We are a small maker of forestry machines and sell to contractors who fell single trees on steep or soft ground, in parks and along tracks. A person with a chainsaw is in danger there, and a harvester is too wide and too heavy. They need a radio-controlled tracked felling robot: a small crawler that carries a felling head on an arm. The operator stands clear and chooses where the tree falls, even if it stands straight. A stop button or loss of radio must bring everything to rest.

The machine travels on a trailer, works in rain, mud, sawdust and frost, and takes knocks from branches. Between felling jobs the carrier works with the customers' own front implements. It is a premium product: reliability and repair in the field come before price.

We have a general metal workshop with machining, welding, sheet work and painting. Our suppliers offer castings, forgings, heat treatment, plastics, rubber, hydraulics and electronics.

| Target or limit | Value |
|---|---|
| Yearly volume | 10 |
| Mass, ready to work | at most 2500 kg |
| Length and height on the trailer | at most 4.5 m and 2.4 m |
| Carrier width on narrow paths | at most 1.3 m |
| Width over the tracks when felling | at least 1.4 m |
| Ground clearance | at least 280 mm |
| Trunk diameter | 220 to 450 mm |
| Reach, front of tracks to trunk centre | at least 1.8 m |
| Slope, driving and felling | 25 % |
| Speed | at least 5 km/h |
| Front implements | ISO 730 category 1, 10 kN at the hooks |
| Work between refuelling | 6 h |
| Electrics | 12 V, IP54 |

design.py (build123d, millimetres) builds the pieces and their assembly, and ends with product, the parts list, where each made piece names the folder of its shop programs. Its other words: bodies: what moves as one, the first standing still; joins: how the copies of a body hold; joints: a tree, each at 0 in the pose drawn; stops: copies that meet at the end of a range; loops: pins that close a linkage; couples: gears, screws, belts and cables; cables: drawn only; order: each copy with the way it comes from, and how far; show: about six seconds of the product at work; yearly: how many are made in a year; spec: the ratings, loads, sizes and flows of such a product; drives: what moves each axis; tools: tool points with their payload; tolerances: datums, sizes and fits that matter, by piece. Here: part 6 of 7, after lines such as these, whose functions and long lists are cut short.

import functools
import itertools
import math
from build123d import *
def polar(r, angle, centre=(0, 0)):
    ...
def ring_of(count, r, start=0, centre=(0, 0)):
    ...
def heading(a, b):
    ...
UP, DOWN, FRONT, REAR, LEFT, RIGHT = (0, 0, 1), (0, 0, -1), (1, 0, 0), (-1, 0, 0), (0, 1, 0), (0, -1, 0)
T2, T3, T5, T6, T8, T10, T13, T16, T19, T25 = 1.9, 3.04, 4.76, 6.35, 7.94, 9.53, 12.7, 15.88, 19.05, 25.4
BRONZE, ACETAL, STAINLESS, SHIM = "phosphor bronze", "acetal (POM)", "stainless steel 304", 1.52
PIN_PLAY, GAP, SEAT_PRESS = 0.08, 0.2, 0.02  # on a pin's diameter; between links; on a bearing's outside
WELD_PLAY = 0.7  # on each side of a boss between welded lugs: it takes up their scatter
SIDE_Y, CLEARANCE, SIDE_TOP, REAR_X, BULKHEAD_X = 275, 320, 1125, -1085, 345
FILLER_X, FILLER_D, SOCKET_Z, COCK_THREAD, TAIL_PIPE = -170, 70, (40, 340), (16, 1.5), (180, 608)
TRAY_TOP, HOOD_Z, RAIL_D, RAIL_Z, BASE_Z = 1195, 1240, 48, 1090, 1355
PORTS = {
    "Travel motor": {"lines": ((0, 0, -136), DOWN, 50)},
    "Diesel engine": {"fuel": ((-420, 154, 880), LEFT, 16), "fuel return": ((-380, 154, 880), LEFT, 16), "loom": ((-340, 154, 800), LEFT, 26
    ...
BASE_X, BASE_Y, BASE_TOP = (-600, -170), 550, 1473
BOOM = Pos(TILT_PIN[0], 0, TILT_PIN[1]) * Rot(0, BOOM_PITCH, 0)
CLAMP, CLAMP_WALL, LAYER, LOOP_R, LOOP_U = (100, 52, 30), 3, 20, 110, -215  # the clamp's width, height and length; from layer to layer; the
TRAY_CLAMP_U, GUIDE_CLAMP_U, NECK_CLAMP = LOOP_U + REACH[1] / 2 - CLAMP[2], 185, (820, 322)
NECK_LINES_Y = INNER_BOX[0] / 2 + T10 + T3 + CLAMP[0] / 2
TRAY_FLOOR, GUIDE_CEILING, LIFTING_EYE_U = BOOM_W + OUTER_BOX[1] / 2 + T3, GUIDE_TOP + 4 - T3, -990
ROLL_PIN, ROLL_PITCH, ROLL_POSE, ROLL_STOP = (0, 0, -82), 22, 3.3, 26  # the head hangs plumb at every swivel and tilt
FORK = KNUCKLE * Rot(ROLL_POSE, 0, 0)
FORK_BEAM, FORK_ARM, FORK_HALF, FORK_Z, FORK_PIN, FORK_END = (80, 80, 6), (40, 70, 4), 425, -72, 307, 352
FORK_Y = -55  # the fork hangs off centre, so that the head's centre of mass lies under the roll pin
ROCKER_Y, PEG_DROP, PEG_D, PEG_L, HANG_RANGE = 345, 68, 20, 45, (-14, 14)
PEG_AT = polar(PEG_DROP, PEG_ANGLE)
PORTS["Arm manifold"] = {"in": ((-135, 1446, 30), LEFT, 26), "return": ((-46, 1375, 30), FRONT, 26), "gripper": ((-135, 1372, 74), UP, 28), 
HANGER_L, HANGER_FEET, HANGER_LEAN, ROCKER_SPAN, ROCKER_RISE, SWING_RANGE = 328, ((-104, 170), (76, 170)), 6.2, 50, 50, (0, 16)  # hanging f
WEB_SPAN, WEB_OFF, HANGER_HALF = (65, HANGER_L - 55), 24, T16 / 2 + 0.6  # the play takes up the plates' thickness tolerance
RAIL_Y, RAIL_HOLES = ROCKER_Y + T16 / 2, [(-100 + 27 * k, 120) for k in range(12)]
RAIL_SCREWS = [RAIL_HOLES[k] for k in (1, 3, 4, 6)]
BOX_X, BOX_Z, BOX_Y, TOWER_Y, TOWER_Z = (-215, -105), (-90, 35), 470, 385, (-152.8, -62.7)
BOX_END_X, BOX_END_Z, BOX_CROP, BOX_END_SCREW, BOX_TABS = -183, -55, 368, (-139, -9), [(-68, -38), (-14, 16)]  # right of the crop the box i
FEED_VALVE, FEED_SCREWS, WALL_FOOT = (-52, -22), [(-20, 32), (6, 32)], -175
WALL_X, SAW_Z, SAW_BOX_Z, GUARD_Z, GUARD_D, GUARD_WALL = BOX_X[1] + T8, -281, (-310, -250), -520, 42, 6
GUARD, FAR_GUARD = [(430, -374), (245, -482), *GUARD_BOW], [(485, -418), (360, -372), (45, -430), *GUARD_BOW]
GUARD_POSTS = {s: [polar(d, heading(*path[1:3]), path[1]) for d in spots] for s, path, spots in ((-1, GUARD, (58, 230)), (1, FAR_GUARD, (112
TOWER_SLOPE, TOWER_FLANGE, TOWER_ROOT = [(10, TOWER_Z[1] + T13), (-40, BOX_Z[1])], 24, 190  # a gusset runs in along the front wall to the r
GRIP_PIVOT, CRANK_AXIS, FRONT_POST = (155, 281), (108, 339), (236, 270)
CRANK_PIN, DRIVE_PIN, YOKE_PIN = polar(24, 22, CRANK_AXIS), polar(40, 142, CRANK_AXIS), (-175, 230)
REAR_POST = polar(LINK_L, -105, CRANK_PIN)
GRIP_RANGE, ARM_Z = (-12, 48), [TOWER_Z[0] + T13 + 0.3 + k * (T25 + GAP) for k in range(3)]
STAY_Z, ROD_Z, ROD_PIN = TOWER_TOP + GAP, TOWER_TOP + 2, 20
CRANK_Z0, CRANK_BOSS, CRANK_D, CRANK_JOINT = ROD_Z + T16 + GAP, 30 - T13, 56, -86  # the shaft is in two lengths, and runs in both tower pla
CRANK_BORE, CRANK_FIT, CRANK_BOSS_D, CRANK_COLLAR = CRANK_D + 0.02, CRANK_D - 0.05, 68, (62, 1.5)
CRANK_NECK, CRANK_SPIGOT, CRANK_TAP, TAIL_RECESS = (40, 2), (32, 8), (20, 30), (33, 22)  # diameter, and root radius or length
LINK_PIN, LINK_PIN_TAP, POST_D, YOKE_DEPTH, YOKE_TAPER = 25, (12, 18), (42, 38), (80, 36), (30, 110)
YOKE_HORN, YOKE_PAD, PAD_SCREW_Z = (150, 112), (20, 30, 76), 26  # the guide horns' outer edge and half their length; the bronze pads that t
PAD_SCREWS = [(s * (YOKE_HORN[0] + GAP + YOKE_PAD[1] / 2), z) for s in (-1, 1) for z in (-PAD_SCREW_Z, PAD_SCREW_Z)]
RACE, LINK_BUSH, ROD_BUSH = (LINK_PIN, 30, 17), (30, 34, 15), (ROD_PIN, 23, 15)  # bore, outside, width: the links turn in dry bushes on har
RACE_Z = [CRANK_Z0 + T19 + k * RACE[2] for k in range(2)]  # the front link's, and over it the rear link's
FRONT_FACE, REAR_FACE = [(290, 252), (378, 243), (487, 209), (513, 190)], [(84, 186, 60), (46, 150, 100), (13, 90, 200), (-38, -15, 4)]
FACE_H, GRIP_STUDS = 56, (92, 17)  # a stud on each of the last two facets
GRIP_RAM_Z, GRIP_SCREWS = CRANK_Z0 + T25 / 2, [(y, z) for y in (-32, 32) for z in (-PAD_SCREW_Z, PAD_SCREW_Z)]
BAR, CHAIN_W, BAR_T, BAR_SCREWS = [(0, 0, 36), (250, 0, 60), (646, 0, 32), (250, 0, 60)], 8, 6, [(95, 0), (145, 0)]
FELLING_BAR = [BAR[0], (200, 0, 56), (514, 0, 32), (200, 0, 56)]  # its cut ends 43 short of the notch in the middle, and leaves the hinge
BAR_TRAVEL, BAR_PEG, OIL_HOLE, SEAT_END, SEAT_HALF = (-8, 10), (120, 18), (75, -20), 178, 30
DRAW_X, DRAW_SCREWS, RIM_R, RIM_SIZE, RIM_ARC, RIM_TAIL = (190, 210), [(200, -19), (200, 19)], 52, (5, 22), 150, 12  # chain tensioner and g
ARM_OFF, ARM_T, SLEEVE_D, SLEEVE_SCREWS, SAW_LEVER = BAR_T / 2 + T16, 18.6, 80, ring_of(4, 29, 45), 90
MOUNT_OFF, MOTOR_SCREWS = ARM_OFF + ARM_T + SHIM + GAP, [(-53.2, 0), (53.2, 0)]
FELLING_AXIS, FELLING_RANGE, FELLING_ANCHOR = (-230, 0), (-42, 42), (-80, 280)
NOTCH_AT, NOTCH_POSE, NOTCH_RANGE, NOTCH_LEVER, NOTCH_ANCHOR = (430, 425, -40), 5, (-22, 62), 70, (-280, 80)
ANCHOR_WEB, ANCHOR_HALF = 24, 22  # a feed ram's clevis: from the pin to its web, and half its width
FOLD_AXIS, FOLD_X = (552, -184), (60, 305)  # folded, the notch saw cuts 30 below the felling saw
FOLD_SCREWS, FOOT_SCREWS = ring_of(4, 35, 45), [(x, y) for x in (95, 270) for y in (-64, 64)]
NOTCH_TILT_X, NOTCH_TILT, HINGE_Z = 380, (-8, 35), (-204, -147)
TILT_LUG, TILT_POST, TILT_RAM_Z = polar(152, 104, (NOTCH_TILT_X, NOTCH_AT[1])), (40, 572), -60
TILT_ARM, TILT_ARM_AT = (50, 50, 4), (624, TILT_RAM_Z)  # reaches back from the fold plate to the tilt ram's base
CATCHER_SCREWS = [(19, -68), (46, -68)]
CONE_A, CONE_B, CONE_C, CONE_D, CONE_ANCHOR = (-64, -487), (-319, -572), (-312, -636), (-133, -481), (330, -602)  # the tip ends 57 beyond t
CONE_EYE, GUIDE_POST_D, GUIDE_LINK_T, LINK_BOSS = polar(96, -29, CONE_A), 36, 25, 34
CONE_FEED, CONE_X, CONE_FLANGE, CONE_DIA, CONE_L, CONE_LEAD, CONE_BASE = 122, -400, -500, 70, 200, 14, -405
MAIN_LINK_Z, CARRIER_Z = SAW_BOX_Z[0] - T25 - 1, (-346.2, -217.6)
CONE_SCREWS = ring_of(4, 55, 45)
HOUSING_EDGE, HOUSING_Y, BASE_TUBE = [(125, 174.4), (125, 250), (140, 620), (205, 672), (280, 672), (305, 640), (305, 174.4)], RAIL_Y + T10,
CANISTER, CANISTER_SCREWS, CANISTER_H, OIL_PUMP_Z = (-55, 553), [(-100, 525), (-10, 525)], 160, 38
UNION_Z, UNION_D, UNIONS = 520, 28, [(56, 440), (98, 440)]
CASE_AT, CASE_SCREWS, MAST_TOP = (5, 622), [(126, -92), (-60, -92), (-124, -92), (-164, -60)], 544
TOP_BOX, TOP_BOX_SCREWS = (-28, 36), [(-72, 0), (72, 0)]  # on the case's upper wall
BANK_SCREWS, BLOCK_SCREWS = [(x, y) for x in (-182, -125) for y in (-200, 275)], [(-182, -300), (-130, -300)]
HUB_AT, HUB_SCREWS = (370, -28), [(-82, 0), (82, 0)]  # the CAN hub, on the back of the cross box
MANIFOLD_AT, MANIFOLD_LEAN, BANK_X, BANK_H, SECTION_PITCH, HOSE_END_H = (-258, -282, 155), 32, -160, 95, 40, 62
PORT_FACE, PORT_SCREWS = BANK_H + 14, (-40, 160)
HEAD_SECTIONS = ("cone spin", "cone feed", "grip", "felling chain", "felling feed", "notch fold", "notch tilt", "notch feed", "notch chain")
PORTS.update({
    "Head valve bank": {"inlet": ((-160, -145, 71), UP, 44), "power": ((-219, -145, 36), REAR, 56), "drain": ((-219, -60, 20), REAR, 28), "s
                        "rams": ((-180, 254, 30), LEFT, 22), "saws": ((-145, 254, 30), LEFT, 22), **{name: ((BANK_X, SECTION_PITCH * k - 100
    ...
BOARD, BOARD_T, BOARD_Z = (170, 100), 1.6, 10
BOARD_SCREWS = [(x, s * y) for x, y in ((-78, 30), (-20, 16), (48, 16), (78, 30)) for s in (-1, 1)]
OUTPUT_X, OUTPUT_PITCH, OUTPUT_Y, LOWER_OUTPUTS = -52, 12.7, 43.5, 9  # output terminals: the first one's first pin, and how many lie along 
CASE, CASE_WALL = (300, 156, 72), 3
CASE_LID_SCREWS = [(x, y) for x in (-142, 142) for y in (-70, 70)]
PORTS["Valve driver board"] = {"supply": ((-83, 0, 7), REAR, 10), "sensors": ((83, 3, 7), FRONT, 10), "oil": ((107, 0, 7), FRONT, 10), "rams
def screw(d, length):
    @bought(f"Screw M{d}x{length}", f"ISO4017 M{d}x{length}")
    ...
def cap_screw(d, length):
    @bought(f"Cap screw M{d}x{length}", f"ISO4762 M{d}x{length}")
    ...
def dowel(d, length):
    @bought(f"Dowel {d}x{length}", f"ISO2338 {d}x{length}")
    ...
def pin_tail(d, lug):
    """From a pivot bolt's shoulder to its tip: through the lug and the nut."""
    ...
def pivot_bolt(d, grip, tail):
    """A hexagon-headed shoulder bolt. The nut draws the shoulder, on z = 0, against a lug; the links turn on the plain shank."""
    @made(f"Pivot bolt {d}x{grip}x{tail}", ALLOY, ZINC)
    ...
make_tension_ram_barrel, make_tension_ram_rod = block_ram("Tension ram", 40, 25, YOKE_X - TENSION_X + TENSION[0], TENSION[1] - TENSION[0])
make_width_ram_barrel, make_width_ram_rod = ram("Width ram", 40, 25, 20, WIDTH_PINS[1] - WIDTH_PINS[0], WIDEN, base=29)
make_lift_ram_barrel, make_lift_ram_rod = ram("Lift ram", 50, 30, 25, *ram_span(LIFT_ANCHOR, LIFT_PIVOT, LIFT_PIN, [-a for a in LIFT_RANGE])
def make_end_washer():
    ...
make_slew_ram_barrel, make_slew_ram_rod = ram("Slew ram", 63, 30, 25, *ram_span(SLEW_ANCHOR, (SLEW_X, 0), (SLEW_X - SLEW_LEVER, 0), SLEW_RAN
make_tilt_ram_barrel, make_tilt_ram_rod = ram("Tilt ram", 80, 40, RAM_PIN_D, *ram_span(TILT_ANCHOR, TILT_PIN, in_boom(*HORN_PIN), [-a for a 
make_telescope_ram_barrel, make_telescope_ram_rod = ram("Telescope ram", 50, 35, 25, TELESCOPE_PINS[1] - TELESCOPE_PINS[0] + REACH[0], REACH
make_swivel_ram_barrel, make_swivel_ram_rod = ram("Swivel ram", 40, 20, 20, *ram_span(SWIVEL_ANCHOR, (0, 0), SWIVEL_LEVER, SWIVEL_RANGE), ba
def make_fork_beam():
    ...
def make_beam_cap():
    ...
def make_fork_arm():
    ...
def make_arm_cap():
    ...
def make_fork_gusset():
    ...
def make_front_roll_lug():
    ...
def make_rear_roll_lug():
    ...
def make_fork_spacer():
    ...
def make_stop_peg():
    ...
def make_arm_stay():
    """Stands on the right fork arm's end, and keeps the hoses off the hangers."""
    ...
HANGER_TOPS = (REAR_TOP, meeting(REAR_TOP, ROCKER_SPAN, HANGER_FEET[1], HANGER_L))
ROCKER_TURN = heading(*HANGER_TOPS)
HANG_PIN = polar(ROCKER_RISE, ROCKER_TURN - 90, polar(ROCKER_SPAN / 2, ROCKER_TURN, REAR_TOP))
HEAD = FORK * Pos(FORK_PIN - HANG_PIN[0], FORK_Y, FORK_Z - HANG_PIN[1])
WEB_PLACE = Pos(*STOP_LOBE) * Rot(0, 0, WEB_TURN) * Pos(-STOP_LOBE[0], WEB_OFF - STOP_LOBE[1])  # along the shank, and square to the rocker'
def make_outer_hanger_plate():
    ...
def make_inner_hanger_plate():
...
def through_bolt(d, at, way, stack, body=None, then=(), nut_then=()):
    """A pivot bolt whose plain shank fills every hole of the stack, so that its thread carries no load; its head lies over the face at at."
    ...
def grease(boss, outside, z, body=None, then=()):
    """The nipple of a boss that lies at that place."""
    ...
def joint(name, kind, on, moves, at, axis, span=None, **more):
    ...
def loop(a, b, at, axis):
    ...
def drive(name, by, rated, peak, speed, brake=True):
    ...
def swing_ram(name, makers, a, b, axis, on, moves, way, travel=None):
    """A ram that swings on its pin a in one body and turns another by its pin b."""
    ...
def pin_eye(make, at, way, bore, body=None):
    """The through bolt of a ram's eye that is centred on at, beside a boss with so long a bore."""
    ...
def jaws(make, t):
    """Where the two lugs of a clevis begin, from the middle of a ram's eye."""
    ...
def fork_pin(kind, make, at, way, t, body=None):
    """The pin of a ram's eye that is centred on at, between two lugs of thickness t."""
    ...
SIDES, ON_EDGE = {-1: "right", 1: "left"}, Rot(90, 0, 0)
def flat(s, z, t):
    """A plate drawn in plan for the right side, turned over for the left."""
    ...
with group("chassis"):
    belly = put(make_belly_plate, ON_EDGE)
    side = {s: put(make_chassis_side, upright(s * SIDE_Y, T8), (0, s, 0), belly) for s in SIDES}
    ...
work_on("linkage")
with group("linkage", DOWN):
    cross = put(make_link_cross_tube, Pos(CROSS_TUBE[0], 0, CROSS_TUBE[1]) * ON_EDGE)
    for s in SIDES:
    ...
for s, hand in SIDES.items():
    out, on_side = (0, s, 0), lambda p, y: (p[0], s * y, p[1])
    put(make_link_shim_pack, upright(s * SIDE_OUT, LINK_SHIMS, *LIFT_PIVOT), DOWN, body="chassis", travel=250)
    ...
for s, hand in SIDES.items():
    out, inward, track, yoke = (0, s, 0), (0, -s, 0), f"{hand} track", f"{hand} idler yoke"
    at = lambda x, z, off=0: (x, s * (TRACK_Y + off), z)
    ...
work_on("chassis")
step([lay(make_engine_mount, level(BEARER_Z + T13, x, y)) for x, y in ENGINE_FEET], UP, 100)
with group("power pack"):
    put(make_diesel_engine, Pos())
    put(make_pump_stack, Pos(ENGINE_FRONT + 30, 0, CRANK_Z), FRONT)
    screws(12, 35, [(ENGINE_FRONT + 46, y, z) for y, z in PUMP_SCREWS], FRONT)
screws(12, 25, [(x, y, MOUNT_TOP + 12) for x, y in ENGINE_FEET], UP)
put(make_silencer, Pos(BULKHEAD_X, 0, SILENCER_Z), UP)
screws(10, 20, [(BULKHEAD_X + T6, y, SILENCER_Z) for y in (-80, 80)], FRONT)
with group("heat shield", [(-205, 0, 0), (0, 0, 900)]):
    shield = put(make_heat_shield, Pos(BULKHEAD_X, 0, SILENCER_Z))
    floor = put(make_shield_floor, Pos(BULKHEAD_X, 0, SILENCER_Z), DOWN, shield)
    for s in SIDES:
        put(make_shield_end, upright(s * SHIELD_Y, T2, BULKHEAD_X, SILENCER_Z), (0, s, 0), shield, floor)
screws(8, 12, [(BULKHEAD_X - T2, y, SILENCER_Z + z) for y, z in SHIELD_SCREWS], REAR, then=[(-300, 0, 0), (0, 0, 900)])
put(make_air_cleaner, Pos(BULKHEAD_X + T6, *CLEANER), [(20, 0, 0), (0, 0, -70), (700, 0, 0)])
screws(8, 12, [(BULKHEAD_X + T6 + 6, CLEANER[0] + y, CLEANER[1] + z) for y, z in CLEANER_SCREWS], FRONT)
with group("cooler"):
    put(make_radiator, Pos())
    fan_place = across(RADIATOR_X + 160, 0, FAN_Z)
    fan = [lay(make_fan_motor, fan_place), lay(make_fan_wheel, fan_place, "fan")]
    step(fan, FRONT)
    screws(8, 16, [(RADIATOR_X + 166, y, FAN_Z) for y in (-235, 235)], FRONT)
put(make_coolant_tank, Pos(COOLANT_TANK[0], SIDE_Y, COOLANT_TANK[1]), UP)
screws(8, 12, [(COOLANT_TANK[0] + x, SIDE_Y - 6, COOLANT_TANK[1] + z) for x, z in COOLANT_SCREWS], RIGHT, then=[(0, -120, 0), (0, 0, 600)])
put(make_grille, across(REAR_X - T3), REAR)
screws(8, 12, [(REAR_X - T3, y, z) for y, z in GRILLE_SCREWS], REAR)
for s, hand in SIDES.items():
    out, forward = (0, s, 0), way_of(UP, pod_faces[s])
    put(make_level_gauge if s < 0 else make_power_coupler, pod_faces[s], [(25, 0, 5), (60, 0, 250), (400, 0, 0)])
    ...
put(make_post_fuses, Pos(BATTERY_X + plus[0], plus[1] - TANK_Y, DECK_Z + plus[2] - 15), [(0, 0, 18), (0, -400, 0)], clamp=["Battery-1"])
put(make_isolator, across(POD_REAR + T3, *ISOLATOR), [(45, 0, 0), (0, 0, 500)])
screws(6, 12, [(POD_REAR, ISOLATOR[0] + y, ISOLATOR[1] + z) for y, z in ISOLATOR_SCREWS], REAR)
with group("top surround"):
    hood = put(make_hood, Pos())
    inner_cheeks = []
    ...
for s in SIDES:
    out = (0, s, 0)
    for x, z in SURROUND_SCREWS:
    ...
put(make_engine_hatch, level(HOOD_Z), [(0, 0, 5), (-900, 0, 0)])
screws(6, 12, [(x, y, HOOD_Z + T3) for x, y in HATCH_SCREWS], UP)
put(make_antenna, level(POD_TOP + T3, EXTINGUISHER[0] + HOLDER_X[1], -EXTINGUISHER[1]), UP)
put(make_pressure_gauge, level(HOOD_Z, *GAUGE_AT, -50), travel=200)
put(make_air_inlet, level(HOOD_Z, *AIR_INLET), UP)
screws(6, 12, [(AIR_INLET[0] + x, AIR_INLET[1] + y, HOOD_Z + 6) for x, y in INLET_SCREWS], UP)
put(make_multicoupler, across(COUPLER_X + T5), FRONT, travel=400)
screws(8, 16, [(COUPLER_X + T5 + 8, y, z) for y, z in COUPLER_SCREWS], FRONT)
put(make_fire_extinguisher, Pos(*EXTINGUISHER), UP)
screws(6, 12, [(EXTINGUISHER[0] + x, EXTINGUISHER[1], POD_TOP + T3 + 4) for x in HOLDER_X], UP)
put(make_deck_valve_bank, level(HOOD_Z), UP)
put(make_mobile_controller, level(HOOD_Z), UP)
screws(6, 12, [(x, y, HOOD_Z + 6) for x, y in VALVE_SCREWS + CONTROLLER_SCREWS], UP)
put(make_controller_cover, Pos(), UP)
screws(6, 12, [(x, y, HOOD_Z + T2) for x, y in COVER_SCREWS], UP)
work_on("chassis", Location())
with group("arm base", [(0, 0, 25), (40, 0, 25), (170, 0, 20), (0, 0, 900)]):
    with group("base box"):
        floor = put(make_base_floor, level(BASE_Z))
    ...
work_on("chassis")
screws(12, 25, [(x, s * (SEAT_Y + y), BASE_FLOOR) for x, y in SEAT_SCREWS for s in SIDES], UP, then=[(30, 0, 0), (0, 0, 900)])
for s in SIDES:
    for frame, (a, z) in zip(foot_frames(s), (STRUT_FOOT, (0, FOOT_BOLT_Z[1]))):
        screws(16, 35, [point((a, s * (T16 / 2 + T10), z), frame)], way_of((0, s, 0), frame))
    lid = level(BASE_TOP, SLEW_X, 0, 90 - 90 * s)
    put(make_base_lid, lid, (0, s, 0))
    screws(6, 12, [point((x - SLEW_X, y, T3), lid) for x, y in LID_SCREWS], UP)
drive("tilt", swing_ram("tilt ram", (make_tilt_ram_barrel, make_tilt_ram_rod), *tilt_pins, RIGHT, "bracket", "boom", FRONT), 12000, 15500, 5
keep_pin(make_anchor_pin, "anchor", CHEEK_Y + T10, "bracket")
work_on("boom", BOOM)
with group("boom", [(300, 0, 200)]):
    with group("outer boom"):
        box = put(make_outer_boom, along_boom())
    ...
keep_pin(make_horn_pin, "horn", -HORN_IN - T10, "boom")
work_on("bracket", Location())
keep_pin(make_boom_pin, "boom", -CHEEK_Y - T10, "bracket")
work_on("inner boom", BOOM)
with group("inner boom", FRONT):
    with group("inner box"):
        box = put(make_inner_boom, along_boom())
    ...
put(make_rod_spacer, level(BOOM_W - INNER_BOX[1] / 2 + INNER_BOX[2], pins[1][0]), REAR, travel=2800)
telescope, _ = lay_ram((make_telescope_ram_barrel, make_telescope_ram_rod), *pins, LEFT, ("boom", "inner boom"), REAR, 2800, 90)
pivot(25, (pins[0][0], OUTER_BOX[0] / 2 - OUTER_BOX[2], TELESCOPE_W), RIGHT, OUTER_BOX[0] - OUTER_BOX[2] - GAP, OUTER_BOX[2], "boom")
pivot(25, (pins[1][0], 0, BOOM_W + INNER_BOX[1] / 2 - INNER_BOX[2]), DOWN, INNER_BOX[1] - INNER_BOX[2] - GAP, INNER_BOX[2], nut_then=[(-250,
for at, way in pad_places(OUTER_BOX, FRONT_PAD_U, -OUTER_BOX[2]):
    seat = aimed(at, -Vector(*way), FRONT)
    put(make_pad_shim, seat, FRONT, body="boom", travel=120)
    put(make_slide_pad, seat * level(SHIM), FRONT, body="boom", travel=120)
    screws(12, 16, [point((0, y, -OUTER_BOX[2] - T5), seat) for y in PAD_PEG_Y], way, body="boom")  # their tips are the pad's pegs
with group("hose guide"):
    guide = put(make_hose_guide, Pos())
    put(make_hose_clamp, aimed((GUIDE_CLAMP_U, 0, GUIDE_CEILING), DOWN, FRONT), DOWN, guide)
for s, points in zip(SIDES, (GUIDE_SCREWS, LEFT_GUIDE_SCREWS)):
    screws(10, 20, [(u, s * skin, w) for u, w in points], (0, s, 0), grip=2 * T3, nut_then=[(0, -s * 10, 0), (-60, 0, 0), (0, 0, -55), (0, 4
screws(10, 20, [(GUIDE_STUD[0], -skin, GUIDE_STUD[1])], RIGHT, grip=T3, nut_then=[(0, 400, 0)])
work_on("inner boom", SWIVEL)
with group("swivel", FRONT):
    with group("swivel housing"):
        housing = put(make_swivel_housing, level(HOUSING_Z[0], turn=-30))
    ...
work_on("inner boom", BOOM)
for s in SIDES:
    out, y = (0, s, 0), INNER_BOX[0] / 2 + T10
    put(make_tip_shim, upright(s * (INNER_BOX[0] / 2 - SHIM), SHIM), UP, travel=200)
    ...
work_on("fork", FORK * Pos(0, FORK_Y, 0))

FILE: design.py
with group("fork", DOWN):
    beam = put(make_fork_beam, Pos(0, 0, FORK_Z) * ON_EDGE)
    put(make_front_roll_lug, across(FORK_BEAM[0] / 2, -FORK_Y), FRONT, beam)
    put(make_rear_roll_lug, across(-FORK_BEAM[0] / 2 - T13, -FORK_Y), REAR, beam)
    put(make_arm_stay, level(FORK_Z + FORK_BEAM[1] / 2, 20, -330), UP, beam)
    pegs = {}
    for s in SIDES:
        out, inward, inside = (0, s, 0), (0, -s, 0), FORK_HALF - FORK_ARM[0]
        put(make_beam_cap, upright(s * FORK_HALF, T5, 0, FORK_Z), out, beam)
        arm = put(make_fork_arm, aimed((0, s * (inside + FORK_ARM[0] / 2), FORK_Z), FRONT, LEFT), FRONT, beam)
        put(make_arm_cap, across(FORK_END, s * (inside + FORK_ARM[0] / 2), FORK_Z), FRONT, arm)
        if s < 0:
            put(make_arm_stay, level(FORK_Z + FORK_ARM[1] / 2, FORK_END - 8, s * (inside + FORK_ARM[0] / 2)), UP, arm)
        put(make_fork_gusset, Pos(FORK_BEAM[0] / 2, s * inside, 0) * flat(s, FORK_Z - T8 / 2, T8), UP, beam, arm)
        spacers = [arm]
        for k in (1, 2):
            spacers.append(put(make_fork_spacer, upright(s * (inside - k * T16), T16, FORK_PIN, FORK_Z), inward, spacers[-1], travel=100))
        pegs[s] = put(make_stop_peg, aimed((FORK_PIN + PEG_AT[0], s * (inside - 1), FORK_Z + PEG_AT[1]), inward), inward, press=spacers[1:], travel=60)
work_on("fork", FORK)
pivot(25, (-FORK_BEAM[0] / 2, 0, 0), FRONT, FORK_BEAM[0] + T13, T13)
joint("roll", "hinge", "knuckle", "fork", (0, 0, 0), FRONT, (-ROLL_STOP - ROLL_POSE, ROLL_STOP - ROLL_POSE), holds_by="load")
STOPS += [{"joint": "roll", "at": round(s * ROLL_STOP - ROLL_POSE, 2), "between": [beam, cheek]} for s, cheek in zip(SIDES, roll_cheeks)]


def on_side(s, p, z):
    """A point of the left side's plan, on side s."""
    return p[0], s * p[1], z


def between(a, b, z):
    """A link in plan from the pin a toward the pin b, its underside at z."""
    return level(z, a[0], a[1], heading(a, b))


def saw_mount(make, place, anchor, back):
    """A saw's mount with its clevis, whose web lies toward back."""
    mount, eye = put(make, place * level(MOUNT_OFF)), place * level(0, *anchor, back)
    web = put(make_anchor_web, eye * across(ANCHOR_WEB), way_of(DOWN, place), mount, travel=100)
    put(make_anchor_lug, eye * level(MOUNT_OFF - CLEVIS_GAP - T10), way_of(DOWN, place), web, travel=100)
    return mount


def saw_unit(name, arm, fixed, pose, lever, anchor, span, ram_way):
    """In the saw's own frame: swing arm, sleeve, motor and feed ram, on the mount that is already there. Gives the sprocket."""
    swing, rotor = f"{name} arm", f"{name} sprocket"
    put(make_thrust_washer, level(MOUNT_OFF - SHIM), DOWN, body=fixed)
    with group(swing, DOWN):
        turn = Rot(0, 0, pose)
        put(arm, turn * level(ARM_OFF), body=swing)
        put(make_tension_block, turn * level(BAR_T / 2), DOWN, body=swing)
        screws(8, 30, [point((x, y, ARM_OFF + ARM_T), turn) for x, y in DRAW_SCREWS], UP, body=swing)
    put(make_saw_sleeve, Pos(), DOWN, body=fixed)
    screws(8, 35, [(x, y, ARM_OFF - GAP - 6) for x, y in SLEEVE_SCREWS], DOWN, body=fixed)
    motor = [lay(make_saw_motor, Pos(), fixed), lay(make_saw_shaft, Pos(), rotor)]
    step(motor, UP, 200)
    screws(12, 25, [(x, y, MOTOR_FACE + 14) for x, y in MOTOR_SCREWS], UP, body=fixed)
    sprocket = put(make_saw_sprocket, Pos(), DOWN, body=rotor)
    put(make_end_washer, level(-5 - T5), DOWN, body=rotor)
    screws(12, 20, [(0, 0, -5 - T5)], DOWN, body=rotor)
    joint(f"{name} feed", "hinge", fixed, swing, (0, 0, 0), UP, [a - pose for a in span])
    joint(f"{name} chain", "hinge", fixed, rotor, (0, 0, 0), UP)
    pins = [(*anchor, SAW_RAM_OFF), (*polar(SAW_LEVER, pose + lever), SAW_RAM_OFF)]
    drive(f"{name} feed", swing_ram(f"{name} ram", (make_saw_ram_barrel, make_saw_ram_rod), *pins, UP, fixed, swing, ram_way, 300), 160, 600, 40)
    clevis(20, (*anchor, MOUNT_OFF - CLEVIS_GAP - T10), DOWN, T10 + CLEVIS_GAP + T13, fixed)
    pin_eye(make_saw_ram_rod, pins[1], DOWN, ARM_T, swing)
    drive(f"{name} chain", motor, 38, 46, 54000, False)
    return sprocket


def saw_bar(name, frame, sprocket, way, circles, make_bar, make_nose, make_chain):
    """Seat, bar, clamp and chain; the frame's x lies along the bar. The chain is drawn tight before the clamp's screws are."""
    work_on(f"{name} arm", frame)
    middle, guard_z = BAR_T / 2 + T16 / 2, -BAR_T / 2 - T8 - T5
    with group(f"{name} seat", DOWN, 120):
        seat = put(make_bar_seat, level(BAR_T / 2))
        put(dowel(10, 20), level(0.5 - BAR_T / 2, *BAR_PEG), DOWN, press=[seat], travel=30)
        put(make_oil_nipple, aimed((OIL_HOLE[0], -SEAT_HALF, middle), RIGHT), RIGHT, travel=30)
    screws(8, 50, [(DRAW_X[1], 0, middle)], FRONT, kind=cap_screw)
    bar = [lay(make_bar, Pos()), lay(make_nose, Pos(), f"{name} nose")]
    step(bar, way, 400)
    put(make_bar_clamp, level(-BAR_T / 2 - T8), DOWN, travel=120)
    chain = lay(make_chain, Pos())
    now["steps"][-1].append({"put": [chain], "in_place": "wound"})
    with group(f"{name} guard", [(0, 0, -26), (0, 20, 0), (0, 0, -100)]):
        guard = put(make_chain_guard, level(guard_z))
        put(make_guard_rim, level(guard_z + T5 + RIM_SIZE[1] / 2), UP, guard)
        put(make_chain_catcher, level(guard_z + T5))
        screws(12, 20, [(x, y, guard_z) for x, y in CATCHER_SCREWS], DOWN)
    screws(12, 50, [(x, y, guard_z) for x, y in BAR_SCREWS], DOWN)
    joint(f"{name} nose", "hinge", f"{name} arm", f"{name} nose", (circles[2][0], 0, 0), UP)
    COUPLES.append({"follows": f"{name} nose", "drive": f"{name} chain", "between": [bar[1], sprocket], "belt": chain})

def hanger(s, k):
    """One hanger link, from its foot pin k to the rocker."""
    foot, top = HANGER_FEET[k], HANGER_TOPS[k]
    along, side = Vector(top[0] - foot[0], 0, top[1] - foot[1]), 2 * k - 1
    place = aimed((foot[0], s * ROCKER_Y, foot[1]), (0, side, 0), along)
    plate_at = lambda outward: place * level(HANGER_HALF if outward * s * side > 0 else -HANGER_HALF - T8)
    with group(now["body"], (side, 0, 0), 200):
        inner = put(make_inner_hanger_plate, plate_at(-1))
        web = put(make_hanger_web, place * WEB_PLACE * Pos(0, T8, 0) * ON_EDGE, (0, s, 0), inner)
        put(make_outer_hanger_plate, plate_at(1), (0, s, 0), web)
    hanger_bolt(s, top)
    return web


def hanger_bolt(s, p, body=None, then=()):
    pivot(20, (p[0], s * (ROCKER_Y - HANGER_HALF), p[1]), (0, s, 0), T8 + 2 * HANGER_HALF, T8, body, then)


# Hangers
work_on("fork", HEAD)
rockers, hangers = {}, {}
for s, hand in SIDES.items():
    out, rocker, at = (0, s, 0), f"{hand} rocker", lambda p: (p[0], s * ROCKER_Y, p[1])
    with group(f"{hand} hanger", (0, -s, 0), 120):
        rockers[s] = put(make_rocker, upright(s * (ROCKER_Y - T16 / 2), T16, *HANG_PIN) * Rot(0, 0, ROCKER_TURN), body=rocker)
        for k, end in enumerate(("rear", "front")):
            work_on(f"{hand} {end} hanger")
            hangers[s, k] = hanger(s, k)
    pivot(20, (HANG_PIN[0], s * (ROCKER_Y + T16 / 2), HANG_PIN[1]), out, FORK_HALF - ROCKER_Y - T16 / 2, T16, rocker)
    if s < 0:
        joint("hang", "hinge", "fork", rocker, at(HANG_PIN), LEFT, HANG_RANGE, holds_by="load", after={"swing": SWING_RANGE[0]})
        joint("swing", "hinge", rocker, "right rear hanger", at(HANGER_TOPS[0]), LEFT, SWING_RANGE, holds_by="load")
        joint("head foot", "hinge", "right rear hanger", "head", at(HANGER_FEET[0]), LEFT)
        STOPS += [{"joint": "hang", "at": a, "between": [rockers[s], pegs[s]]} for a in HANG_RANGE]
        STOPS += [{"joint": "swing", "at": a, "between": [hangers[s, k], rockers[s]]} for k, a in enumerate(SWING_RANGE)]
    else:
        joint(rocker, "hinge", "fork", rocker, at(HANG_PIN), LEFT)
    for k, end in list(enumerate(("rear", "front")))[s < 0:]:
        joint(f"{hand} {end} hanger", "hinge", rocker, f"{hand} {end} hanger", at(HANGER_TOPS[k]), LEFT)
        loop(f"{hand} {end} hanger", "head", at(HANGER_FEET[k]), LEFT)

work_on("head")
crank_bosses = {}
with group("head", FRONT):
    with group("head frame"):
        floor = put(make_box_floor, level(BOX_Z[0]))
        cross = put(make_cross_box, Pos(), UP, floor)
        wall = put(make_front_wall, across(BOX_X[1]), FRONT, floor, cross)
        put(make_box_end, upright(-BOX_Y, T6), RIGHT, cross, wall)
        for make in (make_saw_bracket, make_front_saw_bracket):
            put(make, level(0, *FELLING_AXIS), DOWN, floor)
        for s in SIDES:
            out, inward, box_z = (0, s, 0), (0, -s, 0), SAW_BOX_Z[0] + T8
            tower = put(make_tower_side, upright(s * (TOWER_Y - T8), T8), FRONT, wall)
            for make, z in zip((make_lower_tower_plate, make_upper_tower_plate), TOWER_Z):
                plate = put(make, flat(-s, z, T13), inward, tower, wall, travel=150)
            put(make_tower_gusset, flat(-s, BOX_Z[0], T6), inward, tower, wall, travel=200)
            slope = Pos(TOWER_SLOPE[0][0], s * (TOWER_Y - T8), TOWER_SLOPE[0][1]) * Rot(0, -heading(*TOWER_SLOPE), 0)
            put(make_tower_flange, slope * level(0, 0, -TOWER_FLANGE * (s > 0)), inward, tower, travel=60)
            crank_bosses[s] = Pos(*on_side(s, CRANK_AXIS, TOWER_Z[1] - CRANK_BOSS)) * Rot(0, 0, 180 + 35 * s)
            put(make_crank_boss, crank_bosses[s], inward, plate, travel=150)
            lid = put(make_near_box_lid if s < 0 else make_far_box_plate, flat(s, SAW_BOX_Z[1] - T8, T8), DOWN, tower)
            side_wall = put(make_near_box_wall if s < 0 else make_far_box_wall, flat(s, box_z, SAW_BOX_Z[1] - T8 - box_z), DOWN, lid)
            sole = put(make_near_box_floor if s < 0 else make_far_box_plate, flat(s, SAW_BOX_Z[0], T8), DOWN, side_wall)
            posts = [put(make_guard_post, level(GUARD_Z + GUARD_D / 2, x, -s * y), DOWN, sole) for x, y in GUARD_POSTS[s]]
            make, path = (make_guard_tube, GUARD) if s < 0 else (make_far_guard_tube, FAR_GUARD)
            guard = put(make, Location((0, 0, GUARD_Z), (90 + 90 * s, 0, 0)), DOWN, *posts, *["Guard tube-1"] * (s > 0))
            end = Vector(*on_side(-s, path[0], GUARD_Z))
            put(make_guard_cap, aimed(end, end - Vector(*on_side(-s, path[1], GUARD_Z))), FRONT, guard)
            rail = put(make_hanger_rail, upright(s * RAIL_Y, T10), UP, cross, wall)
            put(make_rail_gusset, Location((WALL_X, s * (RAIL_Y + T10), BOX_Z[1]), (0, -17, 0)) * flat(-s, 0, T8), UP, rail, wall)
            if s < 0:
                put(make_guide_post, level(box_z, *CONE_D), UP, lid, sole, travel=100)
                put(make_anchor_doubler, level(box_z), RIGHT, sole, side_wall, travel=200)
        put(make_actuator_shelf, level(SAW_BOX_Z[1]), LEFT, lid, tower)
        put(make_drive_shield, upright(TOWER_Y - T8 - T6, T6), UP, lid)
        mast = put(make_mast, upright(BOX_Y, T6), LEFT, floor, cross, wall)
        tube = put(make_housing_tube, aimed((115, RAIL_Y + T10 / 2, 139 + BASE_TUBE / 2), FRONT), UP, rail)
        back = put(make_housing_back, upright(HOUSING_Y + T3, BOX_Y - HOUSING_Y - T3), UP, mast)
        put(make_housing_wall, upright(HOUSING_Y, T3), UP, back, tube)
        bracket = put(make_union_bracket, level(UNION_Z), UP, mast)
        for x, y in UNIONS:
            put(make_bulkhead_union, level(UNION_Z, x, y), UP, bracket)
    screws(12, 16, [(BOX_END_SCREW[0], -BOX_Y - T6, BOX_END_SCREW[1])], RIGHT)

    # Grippers
    with group("gripper drive", REAR):
        flange = Pos(BOX_X[0], 0, GRIP_RAM_Z)
        grip = [lay(make_gripper_ram_barrel, flange), lay(make_gripper_ram_rod, flange * Pos(-GRIP_RANGE[0], 0, 0), "yoke")]
        step(grip, None)
        yoke = put(make_gripper_yoke, level(CRANK_Z0, YOKE_PIN[0]), FRONT, body="yoke")
        screws(12, 100, [(YOKE_PIN[0] - 16 + YOKE_DEPTH[0], 0, GRIP_RAM_Z)], FRONT, body="yoke")
    screws(12, 25, [(BOX_X[0] - 16, y, GRIP_RAM_Z + z) for y, z in GRIP_SCREWS], REAR)
    for face, way in ((BOX_X[0], REAR), (WALL_X, FRONT)):
        step([lay(make_yoke_pad, Pos(face + way[0] * YOKE_PAD[0] / 2, y, GRIP_RAM_Z)) for y, _ in PAD_SCREWS[::2]], way, 120)
        screws(12, 30, [(face + way[0] * YOKE_PAD[0], y, GRIP_RAM_Z + z) for y, z in PAD_SCREWS], way)
    joint("grip", "slide", "head", "yoke", (YOKE_PIN[0], 0, GRIP_RAM_Z), FRONT, GRIP_RANGE)
    drive("grip", grip, 15000, 25000, 40)
    for s, hand in SIDES.items():
        at, plan = lambda p, z: on_side(s, p, z), lambda p: (p[0], s * p[1])
        front, rear, crank, drive_rod = (f"{hand} {name}" for name in ("front gripper", "rear gripper", "crank", "drive rod"))
        rear_level, rear_post = (2, make_short_rear_post) if s < 0 else (1, make_long_rear_post)
        with group(rear, (0.3, -s, 0), 160):
            arm = put(make_rear_gripper_arm, flat(-s, ARM_Z[rear_level], T25), body=rear)
            put(rear_post, Pos(*at(REAR_POST, ARM_Z[rear_level] + T25)), UP, arm, body=rear)
            put(make_arm_hub, Pos(*at(GRIP_PIVOT, ARM_Z[1] + T25 * (s > 0))), (0, 0, s), arm, body=rear)
        with group(front, FRONT):
            arm = put(make_front_gripper_arm, flat(-s, ARM_Z[0], T25), body=front)
            post = put(make_front_post, Pos(*at(FRONT_POST, ARM_Z[0] + T25)), UP, arm, body=front)
            put(make_front_stay, flat(-s, STAY_Z, T10), UP, post, body=front)
            face = put(make_gripper_face, flat(-s, ARM_Z[0] - 10, FACE_H), (0, -s, 0), arm, body=front)
            for a, b, along in zip(FRONT_FACE[1:], FRONT_FACE[2:], GRIP_STUDS):
                inward = at(polar(1, heading(a, b) - 90), 0)
                put(make_grip_stud, aimed(Vector(*at(polar(along, heading(a, b), a), ARM_Z[0] - 10 + FACE_H / 2)) + Vector(*inward) * T5, inward), inward, face, body=front, travel=30)
        pivot(25, at(GRIP_PIVOT, TOWER_Z[0] + T13), UP, STAY_Z + T10 - TOWER_Z[0] - T13, T13)
        grease(crank_bosses[s], CRANK_BOSS_D, 8, then=[(-60, -s * 42, 0), (0, -s * 40, 0), (0, 0, 900)])
        web = put(make_right_crank if s < 0 else make_crank, Pos(*at(CRANK_AXIS, 0)), [(0, 0, 45), (140, s * 21, 0), (0, 0, 24), (0, s * 400, 0)], body=crank)
        now["steps"][-1][-1]["turn"] = {"at": point(at(CRANK_AXIS, 0)), "axis": way_of(UP), "angle": -s * 30}  # turned, so that its pin passes the hanger rail
        rod_way = heading(YOKE_PIN, DRIVE_PIN)
        with group(drive_rod, [at(polar(3, rod_way + 90), 0), at(polar(330, rod_way), 0)]):
            bar = put(make_drive_rod, between(plan(YOKE_PIN), plan(DRIVE_PIN), ROD_Z) * flat(-s, 0, T16), body=drive_rod)
            step([lay(make_rod_bush, Pos(*at(p, ROD_Z + (T16 - ROD_BUSH[2]) / 2)), drive_rod, press=[bar]) for p in (YOKE_PIN, DRIVE_PIN)], UP, 25)
        put(make_yoke_pin, Pos(*at(YOKE_PIN, ROD_Z - GAP)), DOWN, body="yoke", travel=100, press=[yoke])
        put(make_drive_pin, aimed(at(DRIVE_PIN, ROD_Z + T16 + T19 - 1), DOWN), [(0, 0, 36), (0, s * 200, 0)], body=crank, press=[web])
        put(make_crank_tail, Pos(*at(CRANK_AXIS, 0)), [(0, 0, -75), (0, -s * 300, 0)], body=crank)
        step([lay(cap_screw(CRANK_TAP[0], 70), aimed(at(CRANK_AXIS, TAIL_FOOT + TAIL_RECESS[1]), DOWN), crank)], [(0, 0, -71 - TAIL_RECESS[1]), (0, -s * 300, 0)])
        joint(crank, "hinge", "head", crank, at(CRANK_AXIS, ROD_Z), UP)
        joint(drive_rod, "hinge", "yoke", drive_rod, at(YOKE_PIN, ROD_Z), UP)
        loop(drive_rod, crank, at(DRIVE_PIN, ROD_Z), UP)
        for arm, post, z in zip((front, rear), (FRONT_POST, REAR_POST), RACE_Z):
            off_pins = [(0, 0, RACE_Z[1] + RACE[2] + 1 - z), (0, -s * 40, 0), (0, 0, 400)]
            step([lay(make_link_race, Pos(*at(p, z)), body) for p, body in ((CRANK_PIN, crank), (post, arm))], off_pins)
            with group(f"{arm} link", off_pins):
                bar = put(make_gripper_link, between(plan(CRANK_PIN), plan(post), z + (RACE[2] - T16) / 2), body=f"{arm} link")
                step([lay(make_link_bush, Pos(*at(p, z + (RACE[2] - LINK_BUSH[2]) / 2)), f"{arm} link", press=[bar]) for p in (CRANK_PIN, post)], UP, 25)
            put(make_post_cap, Pos(*at(post, z + RACE[2])), body=arm, travel=20)
            screws(12, 20, [at(post, z + RACE[2] + T5)], UP, body=arm)
            joint(arm, "hinge", "head", arm, at(GRIP_PIVOT, ARM_Z[1]), UP)
            joint(f"{arm} link", "hinge", crank, f"{arm} link", at(CRANK_PIN, z), UP)
            loop(f"{arm} link", arm, at(post, z), UP)
        put(make_end_washer, Pos(*at(CRANK_PIN, RACE_Z[1] + RACE[2])), (0, s, 0), body=crank, travel=200)
        step([lay(screw(12, 16), Pos(*at(CRANK_PIN, RACE_Z[1] + RACE[2] + T5)), crank)], [(0, 0, 17), (0, s * 200, 0)])
        put(make_hanger_foot, upright(s * (ROCKER_Y - T16 / 2), T16), UP)
        screws(12, 25, [(x, s * (RAIL_Y + T10), z) for x, z in RAIL_SCREWS], (0, s, 0))

    # Felling saw
    with group("felling saw", [(0, 0, -115), (-600, 0, 0)]):
        work_on("head", HEAD * Pos(*FELLING_AXIS, SAW_Z))
        with group("felling mount"):
            saw_mount(make_felling_mount, Pos(), FELLING_ANCHOR, 90)
        sprocket = saw_unit("felling", make_felling_swing_arm, "head", FELLING_RANGE[0], 180, FELLING_ANCHOR, FELLING_RANGE, REAR)
    for x, y in FELLING_SCREWS:
        put(make_end_washer, level(SAW_Z + MOTOR_FACE + T8, FELLING_AXIS[0] + x, y), FRONT if x > 100 else LEFT, travel=500 if x > 100 else 600)
    screws(12, 25, [(FELLING_AXIS[0] + x, y, SAW_Z + MOTOR_FACE + T8 + T5) for x, y in FELLING_SCREWS], UP)
    saw_bar("felling", HEAD * level(SAW_Z, *FELLING_AXIS, FELLING_RANGE[0]), sprocket, [(0, 0, -7), (0, 400, 0)], FELLING_BAR, make_felling_bar, make_felling_nose_sprocket, make_felling_chain)
    work_on("head", HEAD)

    # Cone and its feed
    with group("main cone link", DOWN, 100):
        link = put(make_main_cone_link, level(MAIN_LINK_Z), body="cone link")
        boss_place = level(MAIN_LINK_Z - LINK_BOSS, *CONE_A, -90)
        put(make_link_boss, boss_place, DOWN, link, body="cone link")
        put(make_eye_post, level(MAIN_LINK_Z + T25, *CONE_EYE), UP, link, body="cone link")
    grease(boss_place, 48, 17, "cone link")
    clevis(25, (*CONE_A, SAW_BOX_Z[1]), UP, SAW_BOX_Z[1] - MAIN_LINK_Z + LINK_BOSS)
    work_on("cone carrier")
    with group("cone unit", REAR):
        with group("cone carrier"):
            sole = put(make_carrier_plate, level(CARRIER_Z[0]))
            face = put(make_carrier_face, Pos(0, CONE_FLANGE + T13, 0) * ON_EDGE, UP, sole)
            side_wall = put(make_carrier_side, across(CONE_X + 50.5), UP, sole, face)
            put(make_carrier_plate, level(CARRIER_Z[1] - T10), UP, face, side_wall)
        flange = aimed((CONE_X, CONE_FLANGE, SAW_Z), LEFT, REAR)
        cone_motor = [lay(make_cone_motor, flange), lay(make_cone_shaft, flange, "cone")]
        step(cone_motor, RIGHT)
        screws(10, 30, [point((x, y, -14), flange) for x, y in CONE_SCREWS], RIGHT)
        put(make_felling_cone, flange * level(CONE_BASE - CONE_FLANGE), LEFT, body="cone")
        screws(10, 40, [(CONE_X, CONE_PIN_Y, SAW_Z + 19)], UP, body="cone")
    pivot(25, (*CONE_B, CARRIER_Z[0] + T10), UP, T25 + 1, T10, then=[(200, -200, 0)])  # with room for the plate's rolling tolerance
    put(make_guide_link, between(CONE_D, CONE_C, CARRIER_Z[1] + GAP), UP, body="guide link", travel=60)
    pivot(20, (*CONE_C, CARRIER_Z[1]), UP, GUIDE_LINK_T + GAP, T10, tail=pin_tail(20, T8))
    put(pivot_bolt(20, math.ceil(GUIDE_LINK_T + 0.5), pin_tail(20, T8)), Pos(*CONE_D, CARRIER_Z[1]), UP, body="head", travel=60)  # set with thread lock
    joint("cone feed", "hinge", "head", "cone link", (*CONE_A, MAIN_LINK_Z), DOWN, (0, CONE_FEED), after={"felling feed": 70})
    joint("cone carrier", "hinge", "cone link", "cone carrier", (*CONE_B, MAIN_LINK_Z), UP)
    joint("guide link", "hinge", "head", "guide link", (*CONE_D, CARRIER_Z[1]), UP)
    loop("guide link", "cone carrier", (*CONE_C, CARRIER_Z[1]), UP)
    joint("cone spin", "hinge", "cone carrier", "cone", (CONE_X, CONE_BASE, SAW_Z), LEFT)
    pins = [(*CONE_ANCHOR, CONE_RAM_Z), (*CONE_EYE, CONE_RAM_Z)]
    drive("cone feed", swing_ram("cone ram", (make_cone_ram_barrel, make_cone_ram_rod), *pins, UP, "head", "cone link", RIGHT), 900, 1600, 40)
    clevis(25, (*CONE_ANCHOR, SAW_BOX_Z[0]), DOWN, T8 + T25 + make_cone_ram_barrel.wide, "head")
    through_bolt(25, (*CONE_EYE, MAIN_LINK_Z), DOWN, CONE_RAM_Z + make_cone_ram_rod.wide / 2 - MAIN_LINK_Z, "cone link")
    drive("cone spin", cone_motor, 200, 240, 1200, False)

    # Notch saw
    work_on("head")
    axis = Pos(0, *FOLD_AXIS)
    fold = [lay(make_fold_actuator, axis), lay(make_fold_flange, axis, "fold arm")]
    step(fold, LEFT)
    screws(12, 25, [(x, FOLD_AXIS[0] + y, FOLD_FOOT + 14) for x, y in FOOT_SCREWS], UP, then=[(900, 0, 0)])
    work_on("fold arm")
    with group("fold arm", FRONT):
        plate = put(make_fold_plate, across(FOLD_X[1]))
        web = put(make_hinge_web, upright(NOTCH_AT[1] - T25 / 2, T25), FRONT, plate)
        knuckle = level(HINGE_Z[0], NOTCH_TILT_X, NOTCH_AT[1], -90)
        put(make_hinge_knuckle, knuckle, FRONT, web)
        arm = put(make_tilt_arm, aimed((FOLD_X[1], *TILT_ARM_AT), REAR, LEFT), REAR, plate)
        for off in jaws(make_notch_ram_barrel, T10):
            put(make_tilt_anchor, level(TILT_RAM_Z + off), RIGHT, arm)
    grease(knuckle, 48, (HINGE_Z[1] - HINGE_Z[0]) / 2)
    screws(12, 25, [(FOLD_X[1] + T13, FOLD_AXIS[0] + y, FOLD_AXIS[1] + z) for y, z in FOLD_SCREWS], FRONT)
    joint("notch fold", "hinge", "head", "fold arm", (FOLD_X[1], *FOLD_AXIS), FRONT, (0, 90), after={"notch feed": NOTCH_RANGE[1] - NOTCH_POSE})
    drive("notch fold", fold, 400, 500, 45)
    work_on("notch carrier")
    notch_frame = aimed(NOTCH_AT, LEFT, UP)
    with group("notch saw", FRONT):
        with group("notch carrier"):
            mount = saw_mount(make_notch_mount, notch_frame, NOTCH_ANCHOR, 180)
            for z in (HINGE_Z[0] - WELD_PLAY - T13, HINGE_Z[1] + WELD_PLAY):
                put(make_hinge_lug, level(z, NOTCH_TILT_X, NOTCH_AT[1]), RIGHT, mount)
            for off in jaws(make_notch_ram_rod, T10):
                put(make_tilt_lug, level(TILT_RAM_Z + off), LEFT, mount)
        work_on("notch carrier", HEAD * notch_frame)
        sprocket = saw_unit("notch", make_notch_swing_arm, "notch carrier", NOTCH_POSE, NOTCH_LEVER, NOTCH_ANCHOR, NOTCH_RANGE, LEFT)
    work_on("notch carrier")
    through_bolt(25, (NOTCH_TILT_X, NOTCH_AT[1], HINGE_Z[0] - WELD_PLAY - T13), DOWN, HINGE_Z[1] - HINGE_Z[0] + 2 * (T13 + WELD_PLAY), then=[(0, -300, 0), (900, 0, 0)], nut_then=[(-100, 0, 0), (0, 0, 110), (0, 700, 0)])
    saw_bar("notch", HEAD * notch_frame * Rot(0, 0, NOTCH_POSE), sprocket, DOWN, BAR, make_saw_bar, make_nose_sprocket, make_saw_chain)
    work_on("notch carrier", HEAD)
    joint("notch tilt", "hinge", "fold arm", "notch carrier", (NOTCH_TILT_X, NOTCH_AT[1], HINGE_Z[0]), UP, NOTCH_TILT)
    pins = [(*TILT_POST, TILT_RAM_Z), (*TILT_LUG, TILT_RAM_Z)]
    drive("notch tilt", swing_ram("notch tilt ram", (make_notch_ram_barrel, make_notch_ram_rod), *pins, UP, "fold arm", "notch carrier", [(-2, -48, 0), (-45, 0, 0), (0, 0, 100), (0, 400, 0)]), 350, 700, 25)
    fork_pin(through_bolt, make_notch_ram_barrel, pins[0], UP, T10, "fold arm")
    fork_pin(through_bolt, make_notch_ram_rod, pins[1], UP, T10)

for s, hand in SIDES.items():
    for p, end in zip(HANGER_FEET, ("rear", "front")):
        hanger_bolt(s, p, f"{hand} {end} hanger", [(-400, 0, 0), (0, s * 600, 0)] if end == "rear" else [(-60, 0, 0), (0, 0, 900)] * (s > 0))

# Valves and oil
work_on("head")
with group("head valves", [(0, 0, 15), (-500, 0, 0)]):
    put(make_head_valve_bank, level(BOX_Z[1]))
    put(make_port_plate, level(BOX_Z[1] + PORT_FACE, BANK_X), UP)
    screws(6, 12, [(BANK_X, y, BOX_Z[1] + PORT_FACE + 3) for y in PORT_SCREWS], UP)
put(make_head_manifold, Pos(), REAR, travel=300)
valve = aimed((FEED_VALVE[0], -TOWER_Y, FEED_VALVE[1]), RIGHT, FRONT)
put(make_cone_feed_valve, valve, RIGHT, travel=300)
screws(6, 12, [point((x, y, 5), valve) for x, y in FEED_SCREWS], RIGHT)
screws(8, 12, [(x, y, BOX_Z[1] + 6) for x, y in BANK_SCREWS + BLOCK_SCREWS], UP, then=[(900, 0, 0)])
hub = aimed((BOX_X[0], *HUB_AT), REAR, LEFT)
put(make_sensor_hub, hub, REAR, travel=300)
screws(6, 12, [point((x, y, 6), hub) for x, y in HUB_SCREWS], REAR, then=[(-80, 0, 0), (0, 600, 0)])
canister = Pos(CANISTER[0], BOX_Y - 52, CANISTER[1])
step([lay(make_chain_oil_canister, canister), lay(make_canister_cap, canister * level(CANISTER_H))], UP)
screws(8, 12, [(x, BOX_Y - 6, z) for x, z in CANISTER_SCREWS], RIGHT)


# Valve driver
CASE_FRAME = HEAD * aimed((CASE_AT[0], BOX_Y + T6, CASE_AT[1]), LEFT, REAR)
work_on("head", CASE_FRAME)
put(make_driver_case, Pos(), UP, travel=200)
screws(6, 12, [(x, y, 4) for x, y in CASE_SCREWS], UP)
put(make_valve_driver_board, level(BOARD_Z), UP, travel=200)
screws(3, 8, [(x, y, BOARD_Z + BOARD_T) for x, y in BOARD_SCREWS], UP, kind=cap_screw, then=[(0, 0, 100)])
put(make_driver_case_lid, level(CASE[2]), UP, travel=100)
screws(4, 16, [(x, y, CASE[2] + 8) for x, y in CASE_LID_SCREWS], UP, kind=cap_screw)
top_box = aimed((TOP_BOX[0], CASE[1] / 2, TOP_BOX[1]), LEFT, REAR)
put(make_inclinometer, top_box, LEFT, travel=200)
screws(6, 12, [point((x, y, 4), top_box) for x, y in TOP_BOX_SCREWS], LEFT)


# Hoses and looms. A route is a list of legs: a body, and points in that body's drawing frame; three more numbers are the way that it runs there,
# and another three the row in which its lines lie abreast.
FRAMES = {"boom": BOOM, "inner boom": BOOM, **dict.fromkeys(("fork", "head", "cone carrier", "felling arm", "fold arm", "notch carrier", "notch arm"), HEAD)}
RAM_LINES, SMALL_LINES, MOTOR_LINES = (12, 12, 5), (9, 9, 5), (14, 14, 5)  # two hoses and the sensor's cable
TRAVEL_LINES, SAW_LINES = (16, 16, 10, 6, 5), (22, 22, 9, 5)  # with a case drain, and a line that lifts the track's brake

HOSE, WRAP, LAGGING = "#232328 rubber", "#34363e plastic", "#c8c4b8 fabric"


def port(copy, name):
    """A unit's port: its body, its place and the way that it faces."""
    title, number = copy.rsplit("-", 1)
    place = next(places for make, places in PLACES.items() if make.title == title)[int(number) - 1]
    at, way, _ = PORTS[title][name]
    return next(body for body, names in BODIES.items() if copy in names), Vector(*point(at, place)), Vector(*way_of(way, place))


def core(output):
    """The way of an output's two-core lead inside the driver case, from its terminal toward its gland."""
    k, upper = output % LOWER_OUTPUTS, output >= LOWER_OUTPUTS
    x, mouth = OUTPUT_X + OUTPUT_PITCH * k + 2.54, OUTPUT_Y + 4.5
    gland_x, gland_y, _ = PORTS["Valve driver board"]["rams"][0]
    if upper:
        way = [((-x, mouth, 7), LEFT), ((-x, mouth + 16, 23), UP), ((-x, mouth, 39), RIGHT)]
    elif k == LOWER_OUTPUTS - 1:
        way = [((x, -mouth, 7), RIGHT), ((x + 17, -mouth - 17, 7), FRONT), ((90, -mouth, 7), LEFT), ((90, -17, 7), LEFT)]
    else:
        swing = min(2 * math.degrees(math.atan2(abs(gland_x - x), -gland_y - mouth)), 90)
        way = [((x, -mouth, 7), RIGHT), (((x + gland_x) / 2, (gland_y - mouth) / 2, 7), (*polar(1, math.copysign(swing, gland_x - x) - 90), 0))]
    board = PLACES[make_valve_driver_board][0]
    return [["head", [round(c, 1) for c in point(at, board)], [round(c, 3) for c in way_of(toward, board)]] for at, toward in way]


def hoses(sizes, start, end, *legs, wrap=None, finish=HOSE, tails=(), sensor=()):
    """Lines of these diameters, side by side from port to port. wrap: a guard sleeve's diameter, its first and last point, and its finish. tails: each line's own way to the first port.
    sensor: the stations by which the last line comes, in place of the first port."""
    route = [(body, p, FRAMES.get(body, Location())) for body, *points in legs for p in points]
    stations = [start[:2], *((body, Vector(*point(p[:3], frame))) for body, p, frame in route), end[:2]]
    ways = [start[2], *(Vector(*way_of(p[3:6], frame)) if p[3:] else (b[1] - a[1]).normalized() for a, b, (_, p, frame) in zip(stations, stations[2:], route)), -end[2]]
    sides = [Plane((0, 0, 0), z_dir=ways[0]).x_dir]
    for a, b in zip(ways, ways[1:]):
        sides.append((sides[-1] - (a + b) * (sides[-1].dot(b) / (1 + a.dot(b)))).normalized())
    rows = [None, *(Vector(*way_of(p[6:], frame)) if p[6:] else None for _, p, frame in route), None]
    spread = max(sizes) / 2 / math.sin(math.pi / len(sizes)) if len(sizes) > 1 else 0
    lines = [(d, finish, x, y, sum(sizes[:k]) + (d - sum(sizes)) / 2, slice(None)) for k, (d, (x, y)) in enumerate(zip(sizes, ring_of(len(sizes), spread)))]
    for k, (d, skin, x, y, abreast, part) in enumerate(lines + ([(wrap[0], wrap[3], 0, 0, 0, slice(wrap[1], wrap[2] + 1))] if wrap else [])):
        through = [[body, [round(c, 1) for c in at + (side * x + way.cross(side) * y if row is None else row * abreast)], [round(c, 3) for c in way]] for (body, at), way, side, row in zip(stations, ways, sides, rows)]
        through[:1] = sensor if sensor and k == len(sizes) - 1 else through[:1]
        CABLES.append({"d": d, "finish": skin, "through": (tails[k] if tails else []) + through[part]})


def head_lines(sizes, section, end, *legs, **more):
    """Hoses from a section of the head's valve bank, and with them the sensor's cable from its socket on the hub."""
    body, at, way = port("Sensor hub-1", section)
    y, z = PORTS["Sensor hub"][section][0][0] + HUB_AT[0], 8 * HEAD_SECTIONS.index(section)
    rise = [(body, point(p, HEAD), way_of(toward, HEAD)) for p, toward in (((-300, y, 40), UP), ((-265, y - 70, 170 + z), (0.3, -1, 0.6)))]
    sensor = [[name, [round(c, 1) for c in p], [round(c, 3) for c in toward]] for name, p, toward in ((body, at, way), *rise)]
    hoses(sizes, port("Head valve bank-1", section), end, *legs, sensor=sensor, **more)


def arc_of(at, way, row, centre, axis, angle, steps):
    """Stations (place, way, row) round a bend."""
    turn = lambda v, k: Vector(*v).rotate(Axis((0, 0, 0), axis), angle * k / steps)
    return [(Vector(*centre) + turn(Vector(*at) - Vector(*centre), k), turn(way, k), turn(row, k)) for k in range(steps + 1)]


# The middle of the outer layer: back under the base, out of the boom's way, a bend behind it that follows the slew, a loop under the boom for the tilt, a bend into the tray,
# the loop that rolls with the telescope, and a way out through the guide's gate
SAW_HOSE = 24  # DN 16 compact spiral hose, ISO 18752, 350 bar: it may bend to a radius of 100
LOW_W, HIGH_W = TRAY_FLOOR + CLAMP_WALL + SAW_HOSE / 2, GUIDE_CEILING - CLAMP_WALL - SAW_HOSE / 2
UNDER_BASE, OVER_BASE = (230, HOOD_Z + 45), BASE_TOP + 60
slew_bend = arc_of((-660, UNDER_BASE[0], UNDER_BASE[1]), REAR, LEFT, (-660, UNDER_BASE[0], (UNDER_BASE[1] + OVER_BASE) / 2), LEFT, 180, 4)
tray_bend = arc_of((TRAY_CLAMP_U + CLAMP[2], 0, LOW_W), REAR, LEFT, (TRAY_CLAMP_U + CLAMP[2], 150, LOW_W), (0, -0.1, 1), 60, 2)
at, way, row = tray_bend[-1]
side_bend = arc_of(at, way, row, at - way.cross(row) * -130, row, 90, 2)
rolling = arc_of((LOOP_U, 0, LOW_W), REAR, LEFT, (LOOP_U, 0, LOW_W + LOOP_R), LEFT, 180, 4)
BOOM_WAY = [("chassis", [((BASE_X[1], *UNDER_BASE), REAR, LEFT), *slew_bend]), ("bracket", [((-330, 215, OVER_BASE), (1, -0.15, 0), (0.15, 1, 0)), ((-100, 185, OVER_BASE), FRONT, LEFT)]),
            ("boom", [((290, 185, -75), (1, 0, 0.15), LEFT), *side_bend[:0:-1], *tray_bend[::-1], *rolling[:3]]),
            ("inner boom", [*rolling[3:], ((90, 0, HIGH_W), FRONT, LEFT), ((GUIDE_CLAMP_U + CLAMP[2], 0, HIGH_W), FRONT, LEFT), ((365, 56, HIGH_W - 2), (0.75, 0.66, 0), (-0.66, 0.75, 0)), ((515, 112, HIGH_W - 4), FRONT, LEFT),
                            *(((NECK_CLAMP[0] + u, NECK_LINES_Y + off, NECK_CLAMP[1] - CLAMP_WALL - SAW_HOSE / 2), FRONT, LEFT) for u, off in ((-50, 5), (CLAMP[2], 0)))])]


def up_the_boom(y, layer):
    """The legs of the lines that lie at y in the tray, and that far above the outer layer."""
    return [(body, *((*(Vector(*at) + Vector(*row) * y - Vector(*way).cross(Vector(*row)).normalized() * layer), *way, *row) for at, way, row in stations)) for body, stations in BOOM_WAY]


# Engine: air, fuel, coolant and exhaust. The air ducts are moulded to their bends. The exhaust pipes are lagged, and no hose runs within 35 of them or of the heat shield
hoses((45,), port("Diesel engine-1", "exhaust"), port("Silencer-1", "inlet"), finish="stainless steel", wrap=(62, 0, 1, LAGGING))
hoses((40,), port("Silencer-1", "outlet"), ("chassis", Vector(REAR_X - 15, *TAIL_PIPE), Vector(*FRONT)), ("chassis", (20, 215, 595, *REAR), (-500, 220, 590), (-950, 182, 606)), finish="stainless steel", wrap=(56, 0, 3, LAGGING))
hoses((26,), port("Diesel engine-1", "top hose"), port("Radiator-1", "top hose"))
hoses((26,), port("Diesel engine-1", "bottom hose"), port("Radiator-1", "bottom hose"), ("chassis", (-745, 235, 700, *REAR)))
hoses((10,), port("Radiator-1", "vent"), port("Coolant tank-1", "vent"))
hoses((19,), port("Coolant tank-1", "fill"), port("Diesel engine-1", "fill"), ("chassis", (-730, 222, 890, *DOWN)))
hoses((57,), port("Air inlet-1", "duct"), port("Air cleaner-1", "in"), ("chassis", (380, -225, 1110), (436, -240, 1012, *DOWN)))
hoses((52,), port("Air cleaner-1", "out"), port("Diesel engine-1", "intake"), ("chassis", (436, -90, 1075, *UP), (340, -60, 1170, *REAR), (130, -85, 1160), (-120, -125, 1050)))
hoses((10,), port("Tank cock-3", "tail"), port("Diesel engine-1", "fuel"), ("chassis", (295, 412, 730), (240, 350, 830), (150, 285, 830), (-200, 245, 840), (-380, 235, 870)))
hoses((10,), port("Diesel engine-1", "fuel return"), port("Tank cock-4", "tail"), ("chassis", (-320, 235, 880), (0, 260, 880), (170, 287, 900), (280, 350, 955)))

# Oil supply, cooling and travel drives
hoses((60,), port("Suction valve-1", "tail"), port("Pump stack-1", "suction"), ("chassis", (145, -187, 672)))
hoses((10,), port("Tank cock-1", "tail"), port("Level gauge-1", "low"), ("chassis", (480, -405, 700)))
hoses((10,), port("Tank cock-2", "tail"), port("Level gauge-1", "high"), ("chassis", (480, -400, 870)))
